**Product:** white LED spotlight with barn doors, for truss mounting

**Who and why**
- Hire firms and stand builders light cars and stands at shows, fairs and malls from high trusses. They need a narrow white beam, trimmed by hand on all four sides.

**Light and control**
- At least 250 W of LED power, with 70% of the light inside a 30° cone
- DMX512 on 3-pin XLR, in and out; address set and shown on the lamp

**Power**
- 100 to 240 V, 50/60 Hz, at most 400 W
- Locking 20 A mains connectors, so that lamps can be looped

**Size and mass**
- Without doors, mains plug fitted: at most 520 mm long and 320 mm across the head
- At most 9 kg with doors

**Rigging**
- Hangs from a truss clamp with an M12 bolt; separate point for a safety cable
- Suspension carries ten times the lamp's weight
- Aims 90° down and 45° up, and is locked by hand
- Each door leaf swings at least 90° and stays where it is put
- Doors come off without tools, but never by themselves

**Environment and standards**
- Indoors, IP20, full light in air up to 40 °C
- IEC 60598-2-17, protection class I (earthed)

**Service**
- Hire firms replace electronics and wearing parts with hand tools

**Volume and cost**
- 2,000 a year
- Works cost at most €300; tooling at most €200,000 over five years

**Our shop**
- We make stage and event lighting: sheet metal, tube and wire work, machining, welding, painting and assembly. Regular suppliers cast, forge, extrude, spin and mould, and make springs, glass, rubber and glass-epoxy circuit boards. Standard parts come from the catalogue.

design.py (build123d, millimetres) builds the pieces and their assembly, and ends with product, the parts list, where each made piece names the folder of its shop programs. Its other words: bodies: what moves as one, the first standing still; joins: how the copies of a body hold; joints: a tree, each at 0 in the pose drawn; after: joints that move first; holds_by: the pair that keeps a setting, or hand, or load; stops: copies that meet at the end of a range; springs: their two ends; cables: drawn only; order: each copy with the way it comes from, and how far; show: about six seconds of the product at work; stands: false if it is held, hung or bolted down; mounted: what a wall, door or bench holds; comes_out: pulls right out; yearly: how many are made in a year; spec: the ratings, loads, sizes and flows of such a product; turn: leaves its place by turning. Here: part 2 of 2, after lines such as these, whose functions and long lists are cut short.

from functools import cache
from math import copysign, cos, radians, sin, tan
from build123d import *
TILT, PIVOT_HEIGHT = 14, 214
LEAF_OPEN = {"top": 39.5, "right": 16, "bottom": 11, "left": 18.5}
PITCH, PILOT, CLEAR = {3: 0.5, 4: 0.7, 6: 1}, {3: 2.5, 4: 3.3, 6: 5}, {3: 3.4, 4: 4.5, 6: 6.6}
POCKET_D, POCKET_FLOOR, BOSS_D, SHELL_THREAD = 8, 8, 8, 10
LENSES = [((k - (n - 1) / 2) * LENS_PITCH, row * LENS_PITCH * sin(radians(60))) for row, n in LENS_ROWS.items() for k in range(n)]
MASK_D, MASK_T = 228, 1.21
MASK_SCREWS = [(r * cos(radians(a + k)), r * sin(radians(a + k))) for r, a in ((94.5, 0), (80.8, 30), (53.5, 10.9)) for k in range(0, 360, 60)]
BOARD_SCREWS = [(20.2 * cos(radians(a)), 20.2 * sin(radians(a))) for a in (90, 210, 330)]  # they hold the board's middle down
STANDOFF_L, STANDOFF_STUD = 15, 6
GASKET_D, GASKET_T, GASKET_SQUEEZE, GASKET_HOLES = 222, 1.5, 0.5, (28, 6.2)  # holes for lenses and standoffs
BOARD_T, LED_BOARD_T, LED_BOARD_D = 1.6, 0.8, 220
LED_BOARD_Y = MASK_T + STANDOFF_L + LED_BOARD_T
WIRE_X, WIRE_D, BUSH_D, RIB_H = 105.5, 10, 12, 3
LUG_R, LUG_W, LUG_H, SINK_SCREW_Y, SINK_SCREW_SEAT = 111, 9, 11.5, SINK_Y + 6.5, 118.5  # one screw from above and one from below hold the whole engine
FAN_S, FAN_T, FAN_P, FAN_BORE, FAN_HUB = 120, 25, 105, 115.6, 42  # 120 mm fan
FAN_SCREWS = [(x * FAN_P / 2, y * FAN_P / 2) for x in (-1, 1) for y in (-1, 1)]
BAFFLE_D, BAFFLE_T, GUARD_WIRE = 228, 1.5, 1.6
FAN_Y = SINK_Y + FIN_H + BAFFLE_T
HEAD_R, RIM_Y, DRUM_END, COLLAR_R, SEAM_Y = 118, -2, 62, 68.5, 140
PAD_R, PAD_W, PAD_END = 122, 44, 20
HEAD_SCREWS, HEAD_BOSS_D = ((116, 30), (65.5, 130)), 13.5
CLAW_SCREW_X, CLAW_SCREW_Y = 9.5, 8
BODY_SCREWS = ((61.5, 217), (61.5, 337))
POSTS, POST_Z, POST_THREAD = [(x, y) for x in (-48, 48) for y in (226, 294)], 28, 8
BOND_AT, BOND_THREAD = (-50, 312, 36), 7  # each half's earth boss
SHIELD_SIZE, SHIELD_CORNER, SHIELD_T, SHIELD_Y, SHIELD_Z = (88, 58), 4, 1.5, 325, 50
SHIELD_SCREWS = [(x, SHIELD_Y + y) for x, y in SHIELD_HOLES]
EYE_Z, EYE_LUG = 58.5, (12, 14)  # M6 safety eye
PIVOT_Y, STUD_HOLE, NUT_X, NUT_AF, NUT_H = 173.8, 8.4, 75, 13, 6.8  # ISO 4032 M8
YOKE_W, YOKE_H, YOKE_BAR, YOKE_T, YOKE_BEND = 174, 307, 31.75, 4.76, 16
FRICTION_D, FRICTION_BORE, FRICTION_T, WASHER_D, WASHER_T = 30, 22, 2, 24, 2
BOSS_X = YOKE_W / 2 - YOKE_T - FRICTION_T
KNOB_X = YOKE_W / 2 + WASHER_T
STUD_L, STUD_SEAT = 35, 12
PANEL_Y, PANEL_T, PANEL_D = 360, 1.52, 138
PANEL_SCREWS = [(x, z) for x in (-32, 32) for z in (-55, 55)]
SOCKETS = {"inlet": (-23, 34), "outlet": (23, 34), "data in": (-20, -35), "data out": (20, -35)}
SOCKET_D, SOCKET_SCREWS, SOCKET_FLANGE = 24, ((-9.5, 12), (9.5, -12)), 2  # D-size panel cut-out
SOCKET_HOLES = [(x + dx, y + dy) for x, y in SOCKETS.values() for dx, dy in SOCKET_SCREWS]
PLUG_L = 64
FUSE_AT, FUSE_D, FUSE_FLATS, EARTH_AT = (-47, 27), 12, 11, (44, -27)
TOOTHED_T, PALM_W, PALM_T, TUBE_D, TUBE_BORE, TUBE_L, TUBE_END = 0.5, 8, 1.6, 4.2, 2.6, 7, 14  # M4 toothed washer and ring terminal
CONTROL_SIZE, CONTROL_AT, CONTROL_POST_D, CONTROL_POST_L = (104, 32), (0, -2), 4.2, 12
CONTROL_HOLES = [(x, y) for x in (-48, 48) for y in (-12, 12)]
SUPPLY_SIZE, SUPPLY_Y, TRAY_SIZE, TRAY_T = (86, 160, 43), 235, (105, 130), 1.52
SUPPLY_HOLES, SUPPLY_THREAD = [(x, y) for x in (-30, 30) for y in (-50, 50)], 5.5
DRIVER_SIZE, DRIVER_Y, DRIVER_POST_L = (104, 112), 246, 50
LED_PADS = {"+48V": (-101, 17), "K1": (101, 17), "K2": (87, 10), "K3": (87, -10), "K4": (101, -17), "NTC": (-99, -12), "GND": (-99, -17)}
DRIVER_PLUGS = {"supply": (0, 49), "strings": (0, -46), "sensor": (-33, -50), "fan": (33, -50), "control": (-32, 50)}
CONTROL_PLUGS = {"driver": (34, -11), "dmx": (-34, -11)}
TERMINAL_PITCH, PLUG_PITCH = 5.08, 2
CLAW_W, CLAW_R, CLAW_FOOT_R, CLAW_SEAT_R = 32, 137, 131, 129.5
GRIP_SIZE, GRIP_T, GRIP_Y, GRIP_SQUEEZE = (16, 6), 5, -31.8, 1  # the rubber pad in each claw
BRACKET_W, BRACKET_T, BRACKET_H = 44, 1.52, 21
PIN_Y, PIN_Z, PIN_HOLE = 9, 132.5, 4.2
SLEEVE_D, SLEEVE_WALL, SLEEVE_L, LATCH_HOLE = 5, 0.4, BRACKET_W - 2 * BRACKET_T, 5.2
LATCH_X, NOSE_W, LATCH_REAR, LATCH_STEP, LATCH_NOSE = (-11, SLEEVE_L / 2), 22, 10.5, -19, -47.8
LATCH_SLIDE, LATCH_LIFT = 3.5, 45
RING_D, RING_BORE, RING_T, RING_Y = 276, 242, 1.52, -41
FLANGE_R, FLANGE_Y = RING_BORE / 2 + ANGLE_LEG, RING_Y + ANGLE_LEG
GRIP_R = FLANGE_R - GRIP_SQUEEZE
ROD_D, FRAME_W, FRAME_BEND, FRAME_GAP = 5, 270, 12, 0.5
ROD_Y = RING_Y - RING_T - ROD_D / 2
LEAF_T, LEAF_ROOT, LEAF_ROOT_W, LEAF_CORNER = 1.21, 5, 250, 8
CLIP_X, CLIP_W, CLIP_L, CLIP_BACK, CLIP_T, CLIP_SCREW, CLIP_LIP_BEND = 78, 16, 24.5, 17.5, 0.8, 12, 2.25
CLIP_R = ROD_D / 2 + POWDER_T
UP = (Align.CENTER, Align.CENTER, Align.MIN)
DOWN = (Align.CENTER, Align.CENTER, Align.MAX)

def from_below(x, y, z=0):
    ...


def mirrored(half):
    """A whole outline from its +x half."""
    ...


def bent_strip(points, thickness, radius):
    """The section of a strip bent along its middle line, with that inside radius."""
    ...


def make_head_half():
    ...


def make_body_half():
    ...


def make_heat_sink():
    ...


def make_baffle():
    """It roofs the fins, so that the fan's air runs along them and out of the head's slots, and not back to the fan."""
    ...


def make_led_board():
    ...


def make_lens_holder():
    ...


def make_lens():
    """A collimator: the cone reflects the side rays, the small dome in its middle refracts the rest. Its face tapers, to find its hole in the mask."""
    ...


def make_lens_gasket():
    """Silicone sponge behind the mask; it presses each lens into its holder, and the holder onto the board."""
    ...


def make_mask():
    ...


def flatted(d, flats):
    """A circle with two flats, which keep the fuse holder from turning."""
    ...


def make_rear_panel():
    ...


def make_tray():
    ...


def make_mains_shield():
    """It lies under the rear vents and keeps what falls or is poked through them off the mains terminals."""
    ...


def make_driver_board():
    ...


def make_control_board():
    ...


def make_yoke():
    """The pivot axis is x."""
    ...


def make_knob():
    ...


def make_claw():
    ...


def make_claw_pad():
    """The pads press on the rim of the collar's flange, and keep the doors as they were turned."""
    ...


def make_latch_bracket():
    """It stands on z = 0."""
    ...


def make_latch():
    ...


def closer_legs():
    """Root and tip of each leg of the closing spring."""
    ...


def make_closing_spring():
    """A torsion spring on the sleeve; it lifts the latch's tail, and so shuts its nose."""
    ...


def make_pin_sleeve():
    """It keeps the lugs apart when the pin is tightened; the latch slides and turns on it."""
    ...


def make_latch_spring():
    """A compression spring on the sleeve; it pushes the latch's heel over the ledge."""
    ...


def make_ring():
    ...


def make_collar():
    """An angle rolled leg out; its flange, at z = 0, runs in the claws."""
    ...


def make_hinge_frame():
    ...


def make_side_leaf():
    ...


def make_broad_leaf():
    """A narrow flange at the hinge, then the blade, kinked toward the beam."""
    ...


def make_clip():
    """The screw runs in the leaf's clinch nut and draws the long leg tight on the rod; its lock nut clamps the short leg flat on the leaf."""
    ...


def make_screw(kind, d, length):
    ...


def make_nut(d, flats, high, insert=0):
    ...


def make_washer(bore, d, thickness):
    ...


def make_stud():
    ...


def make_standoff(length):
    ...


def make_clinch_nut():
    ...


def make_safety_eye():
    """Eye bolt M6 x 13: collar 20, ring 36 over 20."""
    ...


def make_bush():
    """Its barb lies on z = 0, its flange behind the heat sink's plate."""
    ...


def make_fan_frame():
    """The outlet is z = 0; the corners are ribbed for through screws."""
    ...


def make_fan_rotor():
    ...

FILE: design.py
def make_fan_guard():
    """Wire rings on two cranked cross wires with an eye at each end."""
    wire, reach = GUARD_WIRE, Vector(FAN_SCREWS[0]).length - 3
    with BuildPart() as guard:
        with BuildSketch(Plane.XZ.rotated((0, 0, 45)), Plane.XZ.rotated((0, 0, -45))):
            add(bent_strip(mirrored([(reach, wire / 2), (reach - 7, wire / 2), (reach - 12, 4)]), wire, 1))
        extrude(amount=wire / 2, both=True)
        with Locations(*FAN_SCREWS):
            add(make_washer(CLEAR[4], CLEAR[4] + 2 * wire, wire))
        with Locations((0, 0, 4 + wire / 2 + 0.3)):
            for radius in range(8, 57, 8):
                Torus(radius, wire / 2)
    return guard.part


def supply_terminal(k):
    """Screws 0 to 4 at the rear end: live, neutral, earth, minus, plus."""
    return (k - 2) * 9.5, SUPPLY_SIZE[1] / 2 - 8, 20

def make_supply():
    w, length, h = SUPPLY_SIZE
    with BuildPart() as supply:
        Box(w, length, 1.5, align=UP)
        with Locations((0, -8.5)):
            Box(w, length - 17, h, align=UP)
        with Locations((0, length / 2 - 9)):
            Box(52, 16, 17.5, align=UP)
        with Locations(*map(supply_terminal, range(5))):
            Cylinder(3.3, 2.5, align=DOWN)
        with Locations((0, -8.5, h)):
            with GridLocations(10, 0, 7, 1):
                Box(4, length - 40, 2, mode=Mode.SUBTRACT)
        with Locations((0, -length / 2, h / 2)):  # its own fan blows toward the head
            Cylinder(19, 4, rotation=(90, 0, 0), mode=Mode.SUBTRACT)
        with Locations(*SUPPLY_HOLES):
            Cylinder(2, SUPPLY_THREAD, align=UP, mode=Mode.SUBTRACT)
    return supply.part


def socket_tab(k):
    return (k - 1) * 7, 0, -28


def make_socket(pins):
    """A D-size chassis connector, with three pins or three contacts sunk in an insert; the panel's face is z = 0."""
    with BuildPart() as socket:
        with BuildSketch():
            RectangleRounded(26, 31, 3.5)
            with Locations(*SOCKET_SCREWS):
                Circle(1.6, mode=Mode.SUBTRACT)
        extrude(amount=SOCKET_FLANGE)
        Cylinder(SOCKET_D / 2 - 0.2, 21, align=DOWN)
        with Locations(*map(socket_tab, range(3))):
            Box(0.8, 4.8, 7, align=UP)
        with Locations((0, 0, SOCKET_FLANGE)):
            Hole(9.6, 18)
        with Locations((0, 0, SOCKET_FLANGE - 18)):
            if not pins:
                Cylinder(7.8, 17, align=UP)
            with PolarLocations(4, 3, -90):
                Cylinder(1.2, 17 - 3 * pins, align=UP, mode=Mode.ADD if pins else Mode.SUBTRACT)
    return socket.part


def make_plug():
    with BuildPart() as plug:
        with BuildSketch(Plane.XZ):
            Polygon((7, -15), (9.5, -15), (9.5, SOCKET_FLANGE), (11, SOCKET_FLANGE + 3), (12, 30), (12, PLUG_L - 12), (11, PLUG_L), (0, PLUG_L), (0, SOCKET_FLANGE), (7, SOCKET_FLANGE), align=None)
        revolve()
        fillet(plug.edges().filter_by(GeomType.CIRCLE).sort_by(Axis.Z)[-1], 3)
    return plug.part


def make_fuse_holder():
    with BuildPart() as holder:
        Cylinder(7.5, 6, align=UP)
        extrude(flatted(FUSE_D, FUSE_FLATS), amount=-10)
        Cylinder(5, 24, align=DOWN)
        with Locations((-3, 0, -30), (3, 0, -30)):
            Box(0.8, 4.8, 6, align=UP)
        with Locations((0, 0, 6)):
            Box(8, 1, 2, mode=Mode.SUBTRACT)
    return holder.part


def make_earth_lug():
    """A tube pressed flat at one end; the wire leaves along x."""
    neck = TUBE_END - TUBE_L
    with BuildPart() as lug:
        with BuildSketch():
            Circle(PALM_W / 2)
            with Locations((PALM_W / 4, 0)):
                Rectangle(PALM_W / 2 + 0.2, PALM_W)
            Circle(4.3 / 2, mode=Mode.SUBTRACT)
        extrude(amount=PALM_T)
        for x, wide, high, corner in ((PALM_W / 2, PALM_W, PALM_T, 0.2 * PALM_T), (neck, TUBE_D, TUBE_D, TUBE_D / 2 - 0.02)):
            with BuildSketch(Plane.YZ.offset(x)):
                with Locations((0, high / 2)):
                    RectangleRounded(wide, high, corner)
        loft()
        with Locations(Pos(neck, 0, TUBE_D / 2) * Rot(0, 90, 0)):
            Cylinder(TUBE_D / 2, TUBE_L, align=UP)
            Cylinder(TUBE_BORE / 2, TUBE_L, align=UP, mode=Mode.SUBTRACT)
        with Locations((neck + 1.3, 0, TUBE_D)):
            Cylinder(0.8, TUBE_D, mode=Mode.SUBTRACT)
    return lug.part


# Places

LAMP = Pos(0, 0, PIVOT_HEIGHT) * Rot(TILT, 0, 0) * Pos(0, -PIVOT_Y, 0)
HALVES = [LAMP, LAMP * Rot(0, 180, 0)]  # the lengthwise split
CLAWS = [LAMP * Rot(0, a, 0) for a in (-90, 90, 180)]
PIVOTS = [LAMP * Pos(0, PIVOT_Y, 0) * Rot(0, a, 0) for a in (-90, 90)]
PIN = LAMP * Pos(0, PIN_Y, PIN_Z)
TRAY = LAMP * Pos(0, SUPPLY_Y, -POST_Z)
SUPPLY = TRAY * Pos(0, 0, TRAY_T)
DRIVER_Z = TRAY_T - POST_Z + DRIVER_POST_L
DRIVER = LAMP * Pos(0, DRIVER_Y, DRIVER_Z)
PANEL = LAMP * Pos(0, PANEL_Y + PANEL_T, 0) * Rot(90, 180, 0)
CONTROL = PANEL * Pos(*CONTROL_AT, -CONTROL_POST_L - BOARD_T)
EARTH = PANEL * Pos(*EARTH_AT, -PANEL_T) * Rot(180, 0, 90)
BONDS = [half * from_below(*BOND_AT) for half in HALVES]
LUGS = [p * Pos(0, 0, TOOTHED_T) for p in (EARTH, EARTH * Pos(0, 0, PALM_T) * Rot(0, 0, -90), *BONDS)]
FAN = LAMP * Pos(0, FAN_Y, 0) * Rot(-90, 0, 0)
LEAVES = {name: LAMP * Rot(0, 90 * k, 0) * Pos(0, ROD_Y, FRAME_W / 2) * Rot(0, 0, 180) * Rot(angle, 0, 0) for k, (name, angle) in enumerate(LEAF_OPEN.items())}
CLIPS = [leaf * Pos(x, 0, 0) for leaf in LEAVES.values() for x in (-CLIP_X, CLIP_X)]
KNOB_TURN = Rot(0, 0, 45)


def facing(y):
    """A place on the lamp's axis, z along the beam."""
    return LAMP * Pos(0, y, 0) * Rot(90, 0, 0)


def spots(place, points, z=0, flip=False):
    return [place * Pos(x, y, z) * Rot(180 * flip, 0, 0) for x, y in points]


if __name__ == "__main__":
    head, body, claw, knob, stud = make_head_half(), make_body_half(), make_claw(), make_knob(), make_stud()
    holder, lens, standoff, bush = make_lens_holder(), make_lens(), make_standoff(STANDOFF_L), make_bush()
    driver_post, clinch_nut = make_standoff(DRIVER_POST_L), make_clinch_nut()
    broad_leaf, side_leaf, clip = make_broad_leaf(), make_side_leaf(), make_clip()
    pivot_nut, lock_nut, socket_nut = make_nut(8, NUT_AF, NUT_H), make_nut(4, 7, 3.2, 1.8), make_nut(3, 5.5, 2.4, 1.6)
    claw_pad, lug, toothed_washer = make_claw_pad(), make_earth_lug(), make_washer(4.3, 8, TOOTHED_T)
    friction_washer, knob_washer = make_washer(FRICTION_BORE, FRICTION_D, FRICTION_T), make_washer(STUD_HOLE, WASHER_D, WASHER_T)
    mask_screw, short_screw, long_screw = make_screw("ISO7380", 3, 6), make_screw("ISO7045", 3, 6), make_screw("ISO7045", 3, 8)
    shell_screw, bracket_screw = make_screw("ISO4762", 4, 16), make_screw("ISO7380", 4, 8)
    fan_screw, supply_screw, control_post = make_screw("ISO7045", 4, 35), make_screw("ISO7045", 4, 6), make_washer(3, CONTROL_POST_D, CONTROL_POST_L)
    sink_screw, button_screw, earth_screw = make_screw("ISO7380", 4, 16), make_screw("ISO7380", 4, 14), make_screw("ISO7045", 4, 8)
    board_face = facing(LED_BOARD_Y - LED_BOARD_T)
    assembly = Compound(children=[
        Pos(0, 0, PIVOT_HEIGHT) * make_yoke(),  # Yoke-1
        *[p * body for p in HALVES],  # Body half
        *[p * head for p in HALVES],  # Head half
        *[p * Pos(-x, y, POCKET_FLOOR) * shell_screw for p in HALVES for x, y in BODY_SCREWS],  # Body screw
        *[p * Pos(-x, y, POCKET_FLOOR + 2) * shell_screw for p in HALVES for x, y in HEAD_SCREWS],  # Head screw
        *[p * Pos(0, 0, NUT_X - NUT_H) * pivot_nut for p in PIVOTS],  # Pivot nut
        *[p * Pos(0, 0, BOSS_X) * friction_washer for p in PIVOTS],  # Friction washer
        *[p * Pos(0, 0, YOKE_W / 2) * knob_washer for p in PIVOTS],  # Knob washer
        *[p * Pos(0, 0, KNOB_X) * KNOB_TURN * knob for p in PIVOTS],  # Knob
        *[p * Pos(0, 0, KNOB_X + STUD_SEAT) * KNOB_TURN * stud for p in PIVOTS],  # Knob stud
        facing(LED_BOARD_Y) * make_heat_sink(),  # Heat sink-1
        *[p * Pos(0, SINK_SCREW_Y, SINK_SCREW_SEAT) * sink_screw for p in HALVES],  # Sink screw
        *[facing(LED_BOARD_Y) * Pos(x, 0) * bush for x in (-WIRE_X, WIRE_X)],  # Cable bush

        facing(LED_BOARD_Y) * make_led_board(),  # LED board-1
        *[p * short_screw for p in spots(board_face, BOARD_SCREWS)],  # Board screw
        *[p * standoff for p in spots(board_face, MASK_SCREWS)],  # Standoff
        *[p * holder for p in spots(board_face, LENSES)],  # Lens holder
        *[p * lens for p in spots(board_face, LENSES)],  # Lens
        facing(MASK_T + GASKET_T) * make_lens_gasket(),  # Lens gasket-1
        facing(MASK_T) * make_mask(),  # Mask-1
        *[p * mask_screw for p in spots(facing(0), MASK_SCREWS)],  # Mask screw
        FAN * Pos(0, 0, -BAFFLE_T) * make_baffle(),  # Baffle-1
        FAN * make_fan_frame(),  # Fan frame-1
        FAN * make_fan_rotor(),  # Fan rotor-1
        FAN * Pos(0, 0, FAN_T) * make_fan_guard(),  # Fan guard-1
        *[p * fan_screw for p in spots(FAN, FAN_SCREWS, FAN_T + GUARD_WIRE)],  # Fan screw
        TRAY * make_tray(),  # Tray-1
        SUPPLY * make_supply(),  # Power supply-1
        *[p * supply_screw for p in spots(TRAY, SUPPLY_HOLES, flip=True)],  # Supply screw
        *[p * driver_post for p in spots(LAMP, POSTS, TRAY_T - POST_Z)],  # Driver post
        DRIVER * make_driver_board(),  # Driver board-1
        *[p * short_screw for p in spots(LAMP, POSTS, DRIVER_Z + BOARD_T)],  # Driver screw
        LAMP * Pos(0, SHIELD_Y, SHIELD_Z - SHIELD_T) * make_mains_shield(),  # Mains shield-1
        *[p * long_screw for p in spots(LAMP, SHIELD_SCREWS, SHIELD_Z - SHIELD_T, flip=True)],  # Shield screw
        PANEL * Pos(0, 0, -PANEL_T) * make_rear_panel(),  # Rear panel-1
        *[p * long_screw for p in spots(PANEL, PANEL_SCREWS)],  # Panel screw
        PANEL * Pos(0, -EYE_Z) * make_safety_eye(),  # Safety eye-1
        *[p * control_post for p in spots(PANEL * Pos(CONTROL_AT), CONTROL_HOLES, flip=True)],  # Control post
        CONTROL * make_control_board(),  # Control board-1
        *[p * short_screw for p in spots(CONTROL, CONTROL_HOLES, flip=True)],  # Control screw
        PANEL * Pos(SOCKETS["inlet"]) * make_socket(True),  # Mains inlet-1
        PANEL * Pos(SOCKETS["inlet"]) * make_plug(),  # Mains plug-1
        PANEL * Pos(SOCKETS["outlet"]) * make_socket(False),  # Mains outlet-1
        PANEL * Pos(SOCKETS["data in"]) * make_socket(True),  # DMX in-1
        PANEL * Pos(SOCKETS["data out"]) * make_socket(False),  # DMX out-1
        *[p * long_screw for p in spots(PANEL, SOCKET_HOLES, SOCKET_FLANGE)],  # Socket screw
        *[p * socket_nut for p in spots(PANEL, SOCKET_HOLES, -PANEL_T, flip=True)],  # Socket nut
        PANEL * Pos(FUSE_AT) * make_fuse_holder(),  # Fuse holder-1
        PANEL * from_below(*FUSE_AT, -PANEL_T) * make_nut(FUSE_D, 15, 3),  # Fuse nut-1
        PANEL * Pos(EARTH_AT) * make_screw("ISO7380", 4, 12),  # Earth stud-1
        *[p * toothed_washer for p in (EARTH, *BONDS)],  # Toothed washer
        *[p * lug for p in LUGS],  # Earth lug
        LUGS[1] * Pos(0, 0, PALM_T) * lock_nut,  # Earth nut-1
        *[p * Pos(0, 0, PALM_T) * earth_screw for p in LUGS[2:]],  # Earth screw
        *[p * claw for p in CLAWS],  # Claw
        *[p * Pos(0, GRIP_Y, GRIP_R) * claw_pad for p in CLAWS],  # Claw pad
        *[p * Pos(x, CLAW_SCREW_Y, CLAW_SEAT_R) * button_screw for p in CLAWS for x in (-CLAW_SCREW_X, CLAW_SCREW_X)],  # Claw screw
        LAMP * Pos(0, 0, PAD_R) * make_latch_bracket(),  # Latch bracket-1
        *[LAMP * Pos(x, CLAW_SCREW_Y, PAD_R + BRACKET_T) * bracket_screw for x in (-CLAW_SCREW_X, CLAW_SCREW_X)],  # Bracket screw
        PIN * make_latch(),  # Latch-1
        PIN * Rot(0, 90, 0) * Pos(0, 0, -SLEEVE_L / 2) * make_pin_sleeve(),  # Pin sleeve-1
        PIN * Rot(0, 90, 0) * Pos(0, 0, -SLEEVE_L / 2) * make_latch_spring(),  # Latch spring-1
        PIN * make_closing_spring(),  # Closing spring-1
        PIN * Rot(0, -90, 0) * Pos(0, 0, BRACKET_W / 2) * make_screw("ISO4762", 4, 50),  # Latch pin-1
        PIN * Rot(0, 90, 0) * Pos(0, 0, BRACKET_W / 2) * lock_nut,  # Pin nut-1
        facing(RING_Y) * make_ring(),  # Ring-1
        facing(FLANGE_Y) * make_collar(),  # Collar-1
        facing(ROD_Y) * make_hinge_frame(),  # Hinge frame-1
        *[LEAVES[name] * broad_leaf for name in ("top", "bottom")],  # Broad leaf
        *[LEAVES[name] * side_leaf for name in ("right", "left")],  # Side leaf
        *[p * from_below(0, CLIP_SCREW, CLIP_R - LEAF_T) * clinch_nut for p in CLIPS],  # Leaf nut
        *[p * clip for p in CLIPS],  # Clip
        *[p * from_below(0, CLIP_SCREW, -CLIP_R - CLIP_T) * button_screw for p in CLIPS],  # Clip screw
        *[p * Pos(0, CLIP_SCREW, CLIP_R + CLIP_T) * lock_nut for p in CLIPS],  # Clip nut
    ])


def at(place, *point):
    return [round(v, 3) for v in (place * Pos(*point)).position]


def way(place, *direction):
    return [round(v, 5) for v in (place * Pos(*direction)).position - place.position]


def copies(name, first, last=None):
    return [f"{name}-{k}" for k in (range(first, last + 1) if last else range(1, first + 1))]


def put(names, place, direction, travel):
    return {"put": names, "from": way(place, *direction), "travel": travel}


def made(name, material, finish):
    return {name: {"folder": name.lower().replace(" ", "_"), "material": material, "finish": finish}}


def bought(name, what, finish, **more):
    return {name: {"bought": what, "finish": finish, **more}}


def thread(male, d, pitch, start, end):
    return {"male": male, "d": d, "pitch": pitch, "from": start, "to": end}


def pillar(name, length, grams):
    threads = [thread(True, 3, 0.5, [0, 0, 0], [0, 0, -STANDOFF_STUD]), thread(False, 3, 0.5, [0, 0, length], [0, 0, length - STANDOFF_STUD])]
    return bought(name, f"brass spacer pillar M3 x {length} with a 6 mm stud", "brass", material="brass", grams=grams, threads=threads)


def wire(d, colour, *stations):
    """A lead through stations (place, point, heading); at both ends the heading points out of the terminal."""
    *run, (place, point, out) = stations
    through = [["lamp", at(p, *xyz), way(p, *Vector(heading).normalized())] for p, xyz, heading in (*run, (place, point, -Vector(out)))]
    return {"d": d, "finish": f"{colour} plastic", "through": through}


def tab(socket, k):
    return PANEL * Pos(SOCKETS[socket]), socket_tab(k), BELOW


def terminal(k):
    return SUPPLY, supply_terminal(k), (0, 1, 1)


def clamp(name, k, ways):
    """A way of a screw terminal or plug-in block on the driver board; it opens toward the nearer end."""
    x, y = DRIVER_PLUGS[name]
    return DRIVER, (x + (k - (ways - 1) / 2) * TERMINAL_PITCH, copysign(DRIVER_SIZE[1] / 2 - 3, y), BOARD_T + 4), (0, y, 0)


def contact(board, centre, k, ways, side=1):
    """A way of a plug on the top or the back of a board."""
    return board, (centre[0] + side * (k - (ways - 1) / 2) * PLUG_PITCH, centre[1], BOARD_T / 2 + side * 6), (0, 0, side)


def forward(side, lane):
    """Over the supply and through the neck, past the fan's guard to its side."""
    return (LAMP, (side * 30, SEAM_Y + 20, 28 + lane), (side * 0.2, -1, -0.2)), (LAMP, (side * 60, FAN_Y + FAN_T + 14, lane), (side, -0.8, 0))


def to_pad(net, lane):
    """On through baffle and heat sink to a pad of the LED board."""
    x, y = LED_PADS[net]
    side, face = copysign(1, x), facing(LED_BOARD_Y - LED_BOARD_T)
    return (*forward(side, lane), (LAMP, (side * WIRE_X, FAN_Y - BAFFLE_T / 2, lane), AHEAD), (face, (side * WIRE_X, lane, 0), Z),
            (face, (side * (WIRE_X - 4), copysign(8, y), 4), (x - side * WIRE_X, y, 0)), (face, (x, y, 0.3), (side * (WIRE_X - 4) - x, copysign(8, y) - y, 6)))


def harness():
    """The leads go on the sockets' and the fuse holder's tabs by insulated push-on receptacles."""
    fuse = [(PANEL * Pos(FUSE_AT), (x, 0, -30), BELOW) for x in (-3, 3)]
    lugs = [(place, (TUBE_END, 0, TUBE_D / 2), out) for place, out in zip(LUGS, ((1, 0, 1.5), (1, 0, 1.5), (1, 0, 1.5), (1, -1, 0)))]
    cores = "brown", "blue", "#9bbf1f"  # live, neutral, earth
    return [
        wire(2.8, cores[0], tab("inlet", 0), fuse[0]),
        wire(2.8, cores[0], fuse[1], (LAMP, (15, 321, 10), (-1, 0, -0.2)), terminal(0)),
        wire(2.8, cores[1], tab("inlet", 1), (LAMP, (8, 325, 15), (-1, 0, -1)), terminal(1)),
        wire(2.8, cores[2], tab("inlet", 2), (LAMP, (-20, 328, 2), (-1, 0, -0.7)), lugs[0]),
        wire(2.8, cores[2], lugs[1], (LAMP, (-18, 324, 0), (1, -0.5, 0)), terminal(2)),
        wire(2.8, cores[2], lugs[1], (LAMP, (-32, 322, 5), Z), lugs[2]),
        wire(2.8, cores[2], terminal(2), (LAMP, (14, 324, -18), (1, 0, -1)), lugs[3]),
        *[wire(2.8, colour, tab("inlet", k), tab("outlet", k)) for k, colour in enumerate(cores)],
        *[wire(2.8, colour, terminal(3 + k), (LAMP, (5 + 10 * k, 312, 16), Z), clamp("supply", k, 2)) for k, colour in enumerate(("black", "red"))],
        wire(2.8, "red", clamp("strings", 2, 6), *to_pad("+48V", 2)),
        *[wire(1.8, "black", clamp("strings", k, 6), *to_pad(f"K{n}", 1.9 * (2.5 - n))) for n, k in enumerate((0, 1, 4, 5), 1)],
        *[wire(1.2, "white", contact(DRIVER, DRIVER_PLUGS["sensor"], k, 2), *to_pad(net, -1 - 1.5 * k)) for k, net in enumerate(("NTC", "GND"))],
        *[wire(1.2, colour, contact(DRIVER, DRIVER_PLUGS["fan"], k, 2), *forward(1, 6 + 1.5 * k), (FAN, (FAN_S / 2 - 0.6, -6 - 1.5 * k, FAN_T - 6), (1, 0, 0.5)))
          for k, colour in enumerate(("red", "black"))],
        *[wire(1.2, "grey", contact(DRIVER, DRIVER_PLUGS["control"], k, 4), (LAMP, (2 * k - 44, 306, 22), (0, 0.5, -1)), contact(CONTROL, CONTROL_PLUGS["driver"], k, 4, -1)) for k in range(4)],
        *[wire(1.2, "grey", tab("data in", k), end) for k in range(3) for end in (tab("data out", k), contact(CONTROL, CONTROL_PLUGS["dmx"], k, 3, -1))],
    ]


PAINT, BLACK, ZINC = "#232326 paint", "blackened steel", "zinc steel"
X, Y, Z, AHEAD, BELOW = (1, 0, 0), (0, 1, 0), (0, 0, 1), (0, -1, 0), (0, 0, -1)
MAINS_PAIR, FAN_NAME = "locking mains connector 20 A 250 V, D-size inlet with its cable plug", "axial fan 120 x 120 x 25, 12 V 3.6 W, 135 m3/h"
LEAF_COPIES = dict(zip(LEAF_OPEN, ("Broad leaf-1", "Side leaf-1", "Broad leaf-2", "Side leaf-2")))
LEAF_RANGE = {"top": (-112, 90), "right": (-103, 120), "bottom": (-84, 125), "left": (-106, 118)}
SIDES_OPEN = {"right leaf": 75, "left leaf": 75}
CLIP_SETS = {name: (2 * k + 1, 2 * k + 2) for k, name in enumerate(LEAF_OPEN)}
TILT_RANGE, KNOB_TURNS = (-59.5, 211.5), 8

product = {
    "name": "LED exhibition spotlight 31 x 10 W with barn doors",
    "yearly": 2000,
    "pieces": {
        **made("Head half", "aluminium A380", PAINT), **made("Body half", "aluminium A380", PAINT), **made("Claw", "aluminium A380", PAINT),
        **made("Heat sink", "aluminium A380", "aluminium"), **made("Yoke", "structural steel S355", PAINT), **made("Knob", "PA6-GF30", "black plastic"),
        **made("Lens", "acrylic", "clear"), **made("Lens holder", "PC", "white plastic"), **made("Mask", "aluminium 5052-H32", PAINT),
        **made("LED board", "FR4", "white plastic"), **made("Driver board", "FR4", "green plastic"), **made("Control board", "FR4", "green plastic"),
        **made("Lens gasket", "foam", "white rubber"), **made("Baffle", "PC V0", "black plastic"), **made("Mains shield", "PC V0", "black plastic"),
        **made("Claw pad", "rubber EPDM", "black rubber"), **made("Pin sleeve", "stainless steel 304", "stainless steel"),
        **made("Tray", "galvanised steel DX51D", ZINC), **made("Rear panel", "steel DC01", PAINT),
        **made("Latch bracket", "structural steel S355", PAINT), **made("Latch", "aluminium A380", PAINT),
        **made("Latch spring", "spring steel", "copper"), **made("Closing spring", "spring steel", "copper"),
        **made("Ring", "mild steel S235", PAINT), **made("Collar", "mild steel S235", PAINT), **made("Hinge frame", "structural steel S355", PAINT),
        **made("Broad leaf", "aluminium 5052-H32", PAINT), **made("Side leaf", "aluminium 5052-H32", PAINT),
        **made("Clip", "steel C45", BLACK),
        # Sink, claw and bracket screws are set with thread-locking compound
        **bought("Body screw", "ISO4762 M4x16", ZINC), **bought("Head screw", "ISO4762 M4x16", ZINC), **bought("Pivot nut", "ISO4032 M8", ZINC),
        **bought("Knob stud", "ISO4017 M8x35", ZINC), **bought("Mask screw", "ISO7380 M3x6", BLACK), **bought("Fan screw", "ISO7045 M4x35", ZINC),
        **bought("Supply screw", "ISO7045 M4x6", ZINC), **bought("Driver screw", "ISO7045 M3x6", ZINC), **bought("Shield screw", "ISO7045 M3x8", ZINC),
        **bought("Board screw", "ISO7045 M3x6", ZINC), **bought("Leaf nut", "CLINCH M4", BLACK),
        **bought("Panel screw", "ISO7045 M3x8", BLACK), **bought("Control post", f"STANDOFF M3x{CONTROL_POST_L}", ZINC), **bought("Control screw", "ISO7045 M3x6", ZINC),
        **bought("Socket screw", "ISO7045 M3x8", BLACK), **bought("Socket nut", "ISO10511 M3", ZINC), **bought("Sink screw", "ISO7380 M4x16", BLACK),
        **bought("Earth screw", "ISO7045 M4x8", ZINC), **bought("Earth stud", "ISO7380 M4x12", ZINC), **bought("Earth nut", "ISO10511 M4", ZINC),
        **bought("Claw screw", "ISO7380 M4x14", ZINC), **bought("Bracket screw", "ISO7380 M4x8", BLACK), **bought("Latch pin", "ISO4762 M4x50", BLACK),
        **bought("Pin nut", "ISO10511 M4", ZINC), **bought("Clip screw", "ISO7380 M4x14", BLACK), **bought("Clip nut", "ISO10511 M4", BLACK),
        **bought("Friction washer", "vulcanised fibre washer 22 x 30 x 2", "black plastic", material="vulcanised fibre", grams=1),
        **bought("Cable bush", "nylon snap bush for a 10 mm hole, bore 8", "black plastic", material="PA6", grams=0.3, flexible=True),
        **bought("Knob washer", "large washer ISO7093 M8, 24 x 2", BLACK, material="steel", grams=6),
        **pillar("Standoff", STANDOFF_L, 3.3), **pillar("Driver post", DRIVER_POST_L, 11),
        **bought("Safety eye", "eye bolt M6, 75 kg, steel C15E, zinc-plated", ZINC, material="forged steel C15E", grams=45, threads=[thread(True, 6, 1, [0, 0, -13], [0, 0, 0])]),
        **bought("Fan guard", "wire finger guard for a 120 mm fan", "chrome", material="steel", grams=30),
        **bought("Fan frame", FAN_NAME, "black plastic", material="pbt, glass-filled", grams=100), **bought("Fan rotor", FAN_NAME, "dark grey plastic", material="pbt, glass-filled", grams=70),
        **bought("Power supply", "enclosed power supply 100-240 V to 48 V 400 W with its own fan, 160 x 86 x 43", "aluminium", material="aluminium", grams=640,
                 threads=[thread(False, 4, 0.7, [x, y, 0], [x, y, SUPPLY_THREAD]) for x, y in SUPPLY_HOLES]),
        **bought("Mains inlet", MAINS_PAIR, "#2f6fd0 plastic", material="PA6-GF30 V0", grams=15),
        **bought("Mains plug", MAINS_PAIR, "#2f6fd0 plastic", material="PA6-GF30 V0", grams=35),  # the plug twists out
        **bought("Mains outlet", "locking mains outlet socket 20 A 250 V, D-size", "light grey plastic", material="PA6-GF30 V0", grams=15),
        **bought("DMX in", "XLR chassis connector, 3-pin male, D-size", "black plastic", material="PA6-GF30", grams=15),
        **bought("DMX out", "XLR chassis connector, 3-pin female, D-size", "black plastic", material="PA6-GF30", grams=15),
        **bought("Fuse holder", "panel fuse holder with fuse 5 x 20, T 5 A 250 V", "black plastic", material="bakelite", grams=7, threads=[thread(True, FUSE_D, 1, [0, 0, 0], [0, 0, -10])]),
        **bought("Fuse nut", "panel nut M12 x 1, 15 across flats", "black plastic", material="PA6", grams=0.5, threads=[thread(False, FUSE_D, 1, [0, 0, 0], [0, 0, 3])]),
        **bought("Toothed washer", "toothed lock washer DIN 6797 M4", ZINC, material="steel", grams=0.2),
        **bought("Earth lug", "bare ring terminal 2.5 mm2, M4", "tin", material="copper, tinned", grams=1.2),
    },
    "stands": False,
    "mounted": ["Yoke-1"],

    "bodies": {
        "yoke": ["Yoke-1"],
        "lamp": [c for name, count in {
            "Body half": 2, "Head half": 2, "Body screw": 4, "Head screw": 4, "Pivot nut": 2, "Friction washer": 2, "Safety eye": 1,
            "Heat sink": 1, "Sink screw": 2, "Cable bush": 2, "LED board": 1, "Board screw": 3, "Standoff": 18, "Lens holder": 31, "Lens": 31,
            "Lens gasket": 1, "Mask": 1, "Mask screw": 18, "Baffle": 1, "Fan frame": 1, "Fan guard": 1, "Fan screw": 4,
            "Tray": 1, "Power supply": 1, "Supply screw": 4, "Driver post": 4, "Driver board": 1, "Driver screw": 4, "Mains shield": 1, "Shield screw": 2,
            "Rear panel": 1, "Panel screw": 4, "Control post": 4, "Control board": 1, "Control screw": 4, "Mains inlet": 1, "Mains plug": 1, "Mains outlet": 1,
            "DMX in": 1, "DMX out": 1, "Socket screw": 8, "Socket nut": 8, "Fuse holder": 1, "Fuse nut": 1,
            "Earth stud": 1, "Toothed washer": 3, "Earth lug": 4, "Earth nut": 1, "Earth screw": 2, "Claw": 3, "Claw pad": 3, "Claw screw": 6,
            "Latch bracket": 1, "Bracket screw": 2, "Pin sleeve": 1, "Latch spring": 1, "Closing spring": 1, "Latch pin": 1, "Pin nut": 1}.items() for c in copies(name, count)],
        **{f"knob {k}": [f"Knob-{k}", f"Knob stud-{k}", f"Knob washer-{k}"] for k in (1, 2)},  # knob and friction washers are loose on the stud
        "rotor": ["Fan rotor-1"],
        "latch": ["Latch-1"],
        "doors": ["Ring-1", "Collar-1", "Hinge frame-1"],
        **{f"{name} leaf": [LEAF_COPIES[name], *(c for piece in ("Leaf nut", "Clip", "Clip screw", "Clip nut") for c in copies(piece, *CLIP_SETS[name]))] for name in LEAF_OPEN},
    },

    "joins": [  # besides these, the head's two halves together clamp the body's spigot, bare metal on bare metal
        ["Collar-1", "Ring-1", "weld"], ["Hinge frame-1", "Ring-1", "weld"],  # TIG stitches
        *[[f"Knob-{k}", f"Knob stud-{k}", "overmould"] for k in (1, 2)],
        *[[f"Claw pad-{k}", f"Claw-{k}", "glue"] for k in (1, 2, 3)],
        ["Lens gasket-1", "Mask-1", "glue"],  # self-adhesive
        *[[nut, LEAF_COPIES[name], "press"] for name in LEAF_OPEN for nut in copies("Leaf nut", *CLIP_SETS[name])],
        *[[bush, "Heat sink-1", "snap"] for bush in copies("Cable bush", 2)],
        *[[post, "Rear panel-1", "press"] for post in copies("Control post", 4)],  # self-clinching: the sheet flows into each post's groove
    ],
    "joints": [
        {"name": "tilt", "type": "hinge", "on": "yoke", "moves": "lamp", "at": [0, 0, PIVOT_HEIGHT], "axis": X, "range": TILT_RANGE,
         "after": {"knob 1": 90, "knob 2": 90}, "holds_by": ["Friction washer-1", "Yoke-1"]},
        *[{"name": f"knob {k}", "type": "screw", "on": "lamp", "moves": f"knob {k}", "at": at(pivot, 0, 0, KNOB_X), "axis": way(pivot, *Z), "pitch": 1.25, "range": [0, KNOB_TURNS * 360], "comes_out": True}
          for k, pivot in enumerate(PIVOTS, 1)],
        {"name": "fan", "type": "hinge", "on": "lamp", "moves": "rotor", "at": at(FAN, 0, 0, 0), "axis": way(FAN, *Z)},
        {"name": "latch", "type": "turn-slide", "on": "lamp", "moves": "latch", "at": at(PIN, 0, 0, 0), "axis": [-1, 0, 0],
         "range": {"slide": [0, LATCH_SLIDE], "turn": [0, LATCH_LIFT]}, "after": {"latch.slide": LATCH_SLIDE}},
        {"name": "doors", "type": "turn-slide", "on": "lamp", "moves": "doors", "at": at(LAMP, 0, RING_Y, 0), "axis": way(LAMP, *Z), "about": way(LAMP, *Y),
         "range": {"slide": [0, 160], "turn": [-180, 180]}, "comes_out": True,
         "holds_by": ["Claw pad-1", "Collar-1"],
         "after": {"latch.slide": LATCH_SLIDE, "latch.turn": LATCH_LIFT}},  # only the slide waits for the latch: the doors turn with it shut
        *[{"name": f"{name} leaf", "type": "hinge", "on": "doors", "moves": f"{name} leaf", "at": at(place, 0, 0, 0), "axis": way(place, *X), "range": LEAF_RANGE[name],
           "holds_by": [f"Clip-{CLIP_SETS[name][0]}", "Hinge frame-1"], **({"after": SIDES_OPEN} if name in ("top", "bottom") else {})} for name, place in LEAVES.items()],
    ],
    "stops": [
        *[{"joint": "tilt", "at": angle, "between": [f"Head half-{k}", "Yoke-1"]} for k, angle in enumerate(TILT_RANGE, 1)],
        *[{"joint": joint, "at": end, "between": ["Latch-1", "Latch bracket-1"]} for joint, end in (("latch.slide", LATCH_SLIDE), ("latch.turn", LATCH_LIFT))],
    ],
    "springs": [
        {"copy": "Latch spring-1", "from": ["lamp", at(PIN, -SLEEVE_L / 2, 0, 0)], "to": ["latch", at(PIN, LATCH_X[0], 0, 0)]},
        {"copy": "Closing spring-1", "from": ["lamp", at(PIN, *closer_legs()[0][1])], "to": ["latch", at(PIN, *closer_legs()[1][1])]},
    ],
    "cables": [
        wire(7.5, "black", (PANEL, (*SOCKETS["inlet"], PLUG_L), Z), (LAMP, (6, 447, 16), (-0.7, 0.2, -0.6)), (LAMP, (-30, 445, -2), (1, 0.1, 0.4))),  # the mains lead runs on to its wall plug
        *harness(),
    ],
    "order": [
        {"put": ["Body half-2"]}, put(["Toothed washer-3"], BONDS[1], Z, 15), put(["Earth lug-4"], BONDS[1], Z, 15), put(["Earth screw-2"], BONDS[1], Z, 15),
        {"group": "supply", "steps": [{"put": ["Tray-1"]}, put(["Power supply-1"], LAMP, Z, 20), put(copies("Supply screw", 4), LAMP, BELOW, 15)]},
        put(["@supply"], LAMP, Z, 60), put(copies("Driver post", 4), LAMP, Z, 60), put(["Driver board-1"], LAMP, Z, 30), put(copies("Driver screw", 4), LAMP, Z, 20),
        put(copies("Pivot nut", 2), LAMP, Z, 20),
        {"group": "panel", "steps": [
            {"put": ["Rear panel-1"]}, put(copies("Control post", 4), LAMP, Y, 15),
            put(["Fuse holder-1", "Earth stud-1"], LAMP, Y, 35), put(["Fuse nut-1"], LAMP, AHEAD, 35),
            put(["Mains inlet-1", "Mains plug-1"], LAMP, Y, 35), put(["Mains outlet-1", "DMX in-1", "DMX out-1"], LAMP, Y, 35),
            put(copies("Socket screw", 8), LAMP, Y, 70), put(copies("Socket nut", 8), LAMP, AHEAD, 30),
            put(["Toothed washer-1"], LAMP, AHEAD, 20), put(["Earth lug-1"], LAMP, AHEAD, 20), put(["Earth lug-2"], LAMP, AHEAD, 20),
            put(["Earth nut-1"], LAMP, AHEAD, 20), put(["Control board-1"], LAMP, AHEAD, 35), put(copies("Control screw", 4), LAMP, AHEAD, 25)]},
        put(["@panel"], LAMP, Y, 45), put(["Panel screw-1", "Panel screw-3", "Safety eye-1"], LAMP, Y, 20),
        {"group": "engine", "steps": [
            {"put": ["Heat sink-1"]}, put(copies("Cable bush", 2), LAMP, Y, 40), put(["LED board-1"], LAMP, AHEAD, 10),
            put(copies("Board screw", 3), LAMP, AHEAD, 15), put(copies("Standoff", 18), LAMP, AHEAD, 15),
            put(["Baffle-1"], LAMP, Y, 10), put(["Fan frame-1", "Fan rotor-1"], LAMP, Y, 20), put(["Fan guard-1"], LAMP, Y, 10), put(copies("Fan screw", 4), LAMP, Y, 45),
            put(copies("Lens holder", 31), LAMP, AHEAD, 25), put(copies("Lens", 31), LAMP, AHEAD, 25),
            {"group": "mask", "steps": [{"put": ["Mask-1"]}, put(["Lens gasket-1"], LAMP, Y, 10)]},
            put(["@mask"], LAMP, AHEAD, 10), put(copies("Mask screw", 18), LAMP, AHEAD, 15)]},
        put(["Head half-2"], LAMP, BELOW, 80), put(["@engine"], LAMP, Z, 125), put(["Sink screw-2"], LAMP, BELOW, 25),
        # All terminals and plugs now lie open from above: the lamp is wired and tried before its two upper halves go on
        {"group": "lid", "steps": [
            {"put": ["Body half-1"]}, put(["Mains shield-1"], LAMP, BELOW, 60), put(copies("Shield screw", 2), LAMP, BELOW, 60),
            put(["Toothed washer-2"], BONDS[0], Z, 15), put(["Earth lug-3"], BONDS[0], Z, 15), put(["Earth screw-1"], BONDS[0], Z, 15)]},
        put(["@lid"], LAMP, Z, 80), put(copies("Body screw", 2), LAMP, Z, 60), put(copies("Body screw", 3, 4), LAMP, BELOW, 60), put(["Panel screw-2", "Panel screw-4"], LAMP, Y, 20),
        put(["Head half-1"], LAMP, Z, 125), put([*copies("Head screw", 2), "Sink screw-1"], LAMP, Z, 60), put(copies("Head screw", 3, 4), LAMP, BELOW, 60),
        *[step for k, place in enumerate(CLAWS, 1) for step in (
            {"group": f"claw {k}", "steps": [{"put": [f"Claw-{k}"]}, put([f"Claw pad-{k}"], place, BELOW, 15)]},
            put([f"@claw {k}"], place, Z, 20), put(copies("Claw screw", 2 * k - 1, 2 * k), place, Z, 20))],
        put(["Latch bracket-1"], LAMP, Z, 20), put(copies("Bracket screw", 2), LAMP, Z, 30),
        {"group": "doors", "steps": [
            {"put": ["Ring-1"]}, put(["Collar-1"], LAMP, Y, 15), put(["Hinge frame-1"], LAMP, AHEAD, 15),
            *[step for name, place in LEAVES.items() for step in (
                *[{"put": [f"Clip-{k}"], "path": [way(place, side * 35, 0, 0), way(place, 0, -CLIP_BACK - CLIP_R - 0.1, 0), way(place, 0, 0, -7)]}
                  for k, side in zip(CLIP_SETS[name], (-1, 1))],
                {"group": name, "steps": [{"put": [LEAF_COPIES[name]]}, put(copies("Leaf nut", *CLIP_SETS[name]), place, BELOW, 10)]},
                {"put": [f"@{name}"], "path": [way(place, 13 if name == "right" else -13, 0, 0), way(place, 0, 25, 0)]},
                put(copies("Clip screw", *CLIP_SETS[name]), place, BELOW, 15), put(copies("Clip nut", *CLIP_SETS[name]), place, Z, 10))]]},
        put(["@doors"], LAMP, Z, 280),
        {"group": "latch", "steps": [{"put": ["Latch-1"]}, put(["Closing spring-1"], LAMP, BELOW, 20), put(["Pin sleeve-1"], LAMP, X, 45), put(["Latch spring-1"], LAMP, (-1, 0, 0), 20)]},
        put(["@latch"], LAMP, Z, 30), put(["Latch pin-1"], LAMP, (-1, 0, 0), 55), put(["Pin nut-1"], LAMP, X, 15),
        *[put([f"Friction washer-{k}"], pivot, Z, 15) for k, pivot in enumerate(PIVOTS, 1)],
        {"put": ["Yoke-1"], "from": Z, "travel": 150},
        *[step for k, pivot in enumerate(PIVOTS, 1) for step in (
            put([f"Knob washer-{k}"], pivot, Z, 15), {"group": f"knob {k}", "steps": [{"put": [f"Knob stud-{k}"]}, put([f"Knob-{k}"], pivot, Z, 30)]},
            put([f"@knob {k}"], pivot, Z, 30))],
    ],
    "spec": {
        "volts": 230, "watts": 350, "ip": 20, "grams": 7600,
        "loads": [{"on": "Body half-1", "newtons": 750, "way": BELOW, "at": [0, 0, PIVOT_HEIGHT]}],  # ten times its weight
    },
    "show": [
        {"light": True, "seconds": 0.6},
        {"move": {"knob 1": 90, "knob 2": 90}, "seconds": 0.6},
        {"move": {"tilt": 35, "fan": 720}, "seconds": 1.2},
        {"move": {"knob 1": 0, "knob 2": 0}, "seconds": 0.6},
        {"move": {"left leaf": -60, "right leaf": -55}, "seconds": 0.8},
        {"move": SIDES_OPEN, "seconds": 1.2},
        {"move": {"top leaf": 20, "bottom leaf": 40}, "seconds": 0.8},
    ],
}
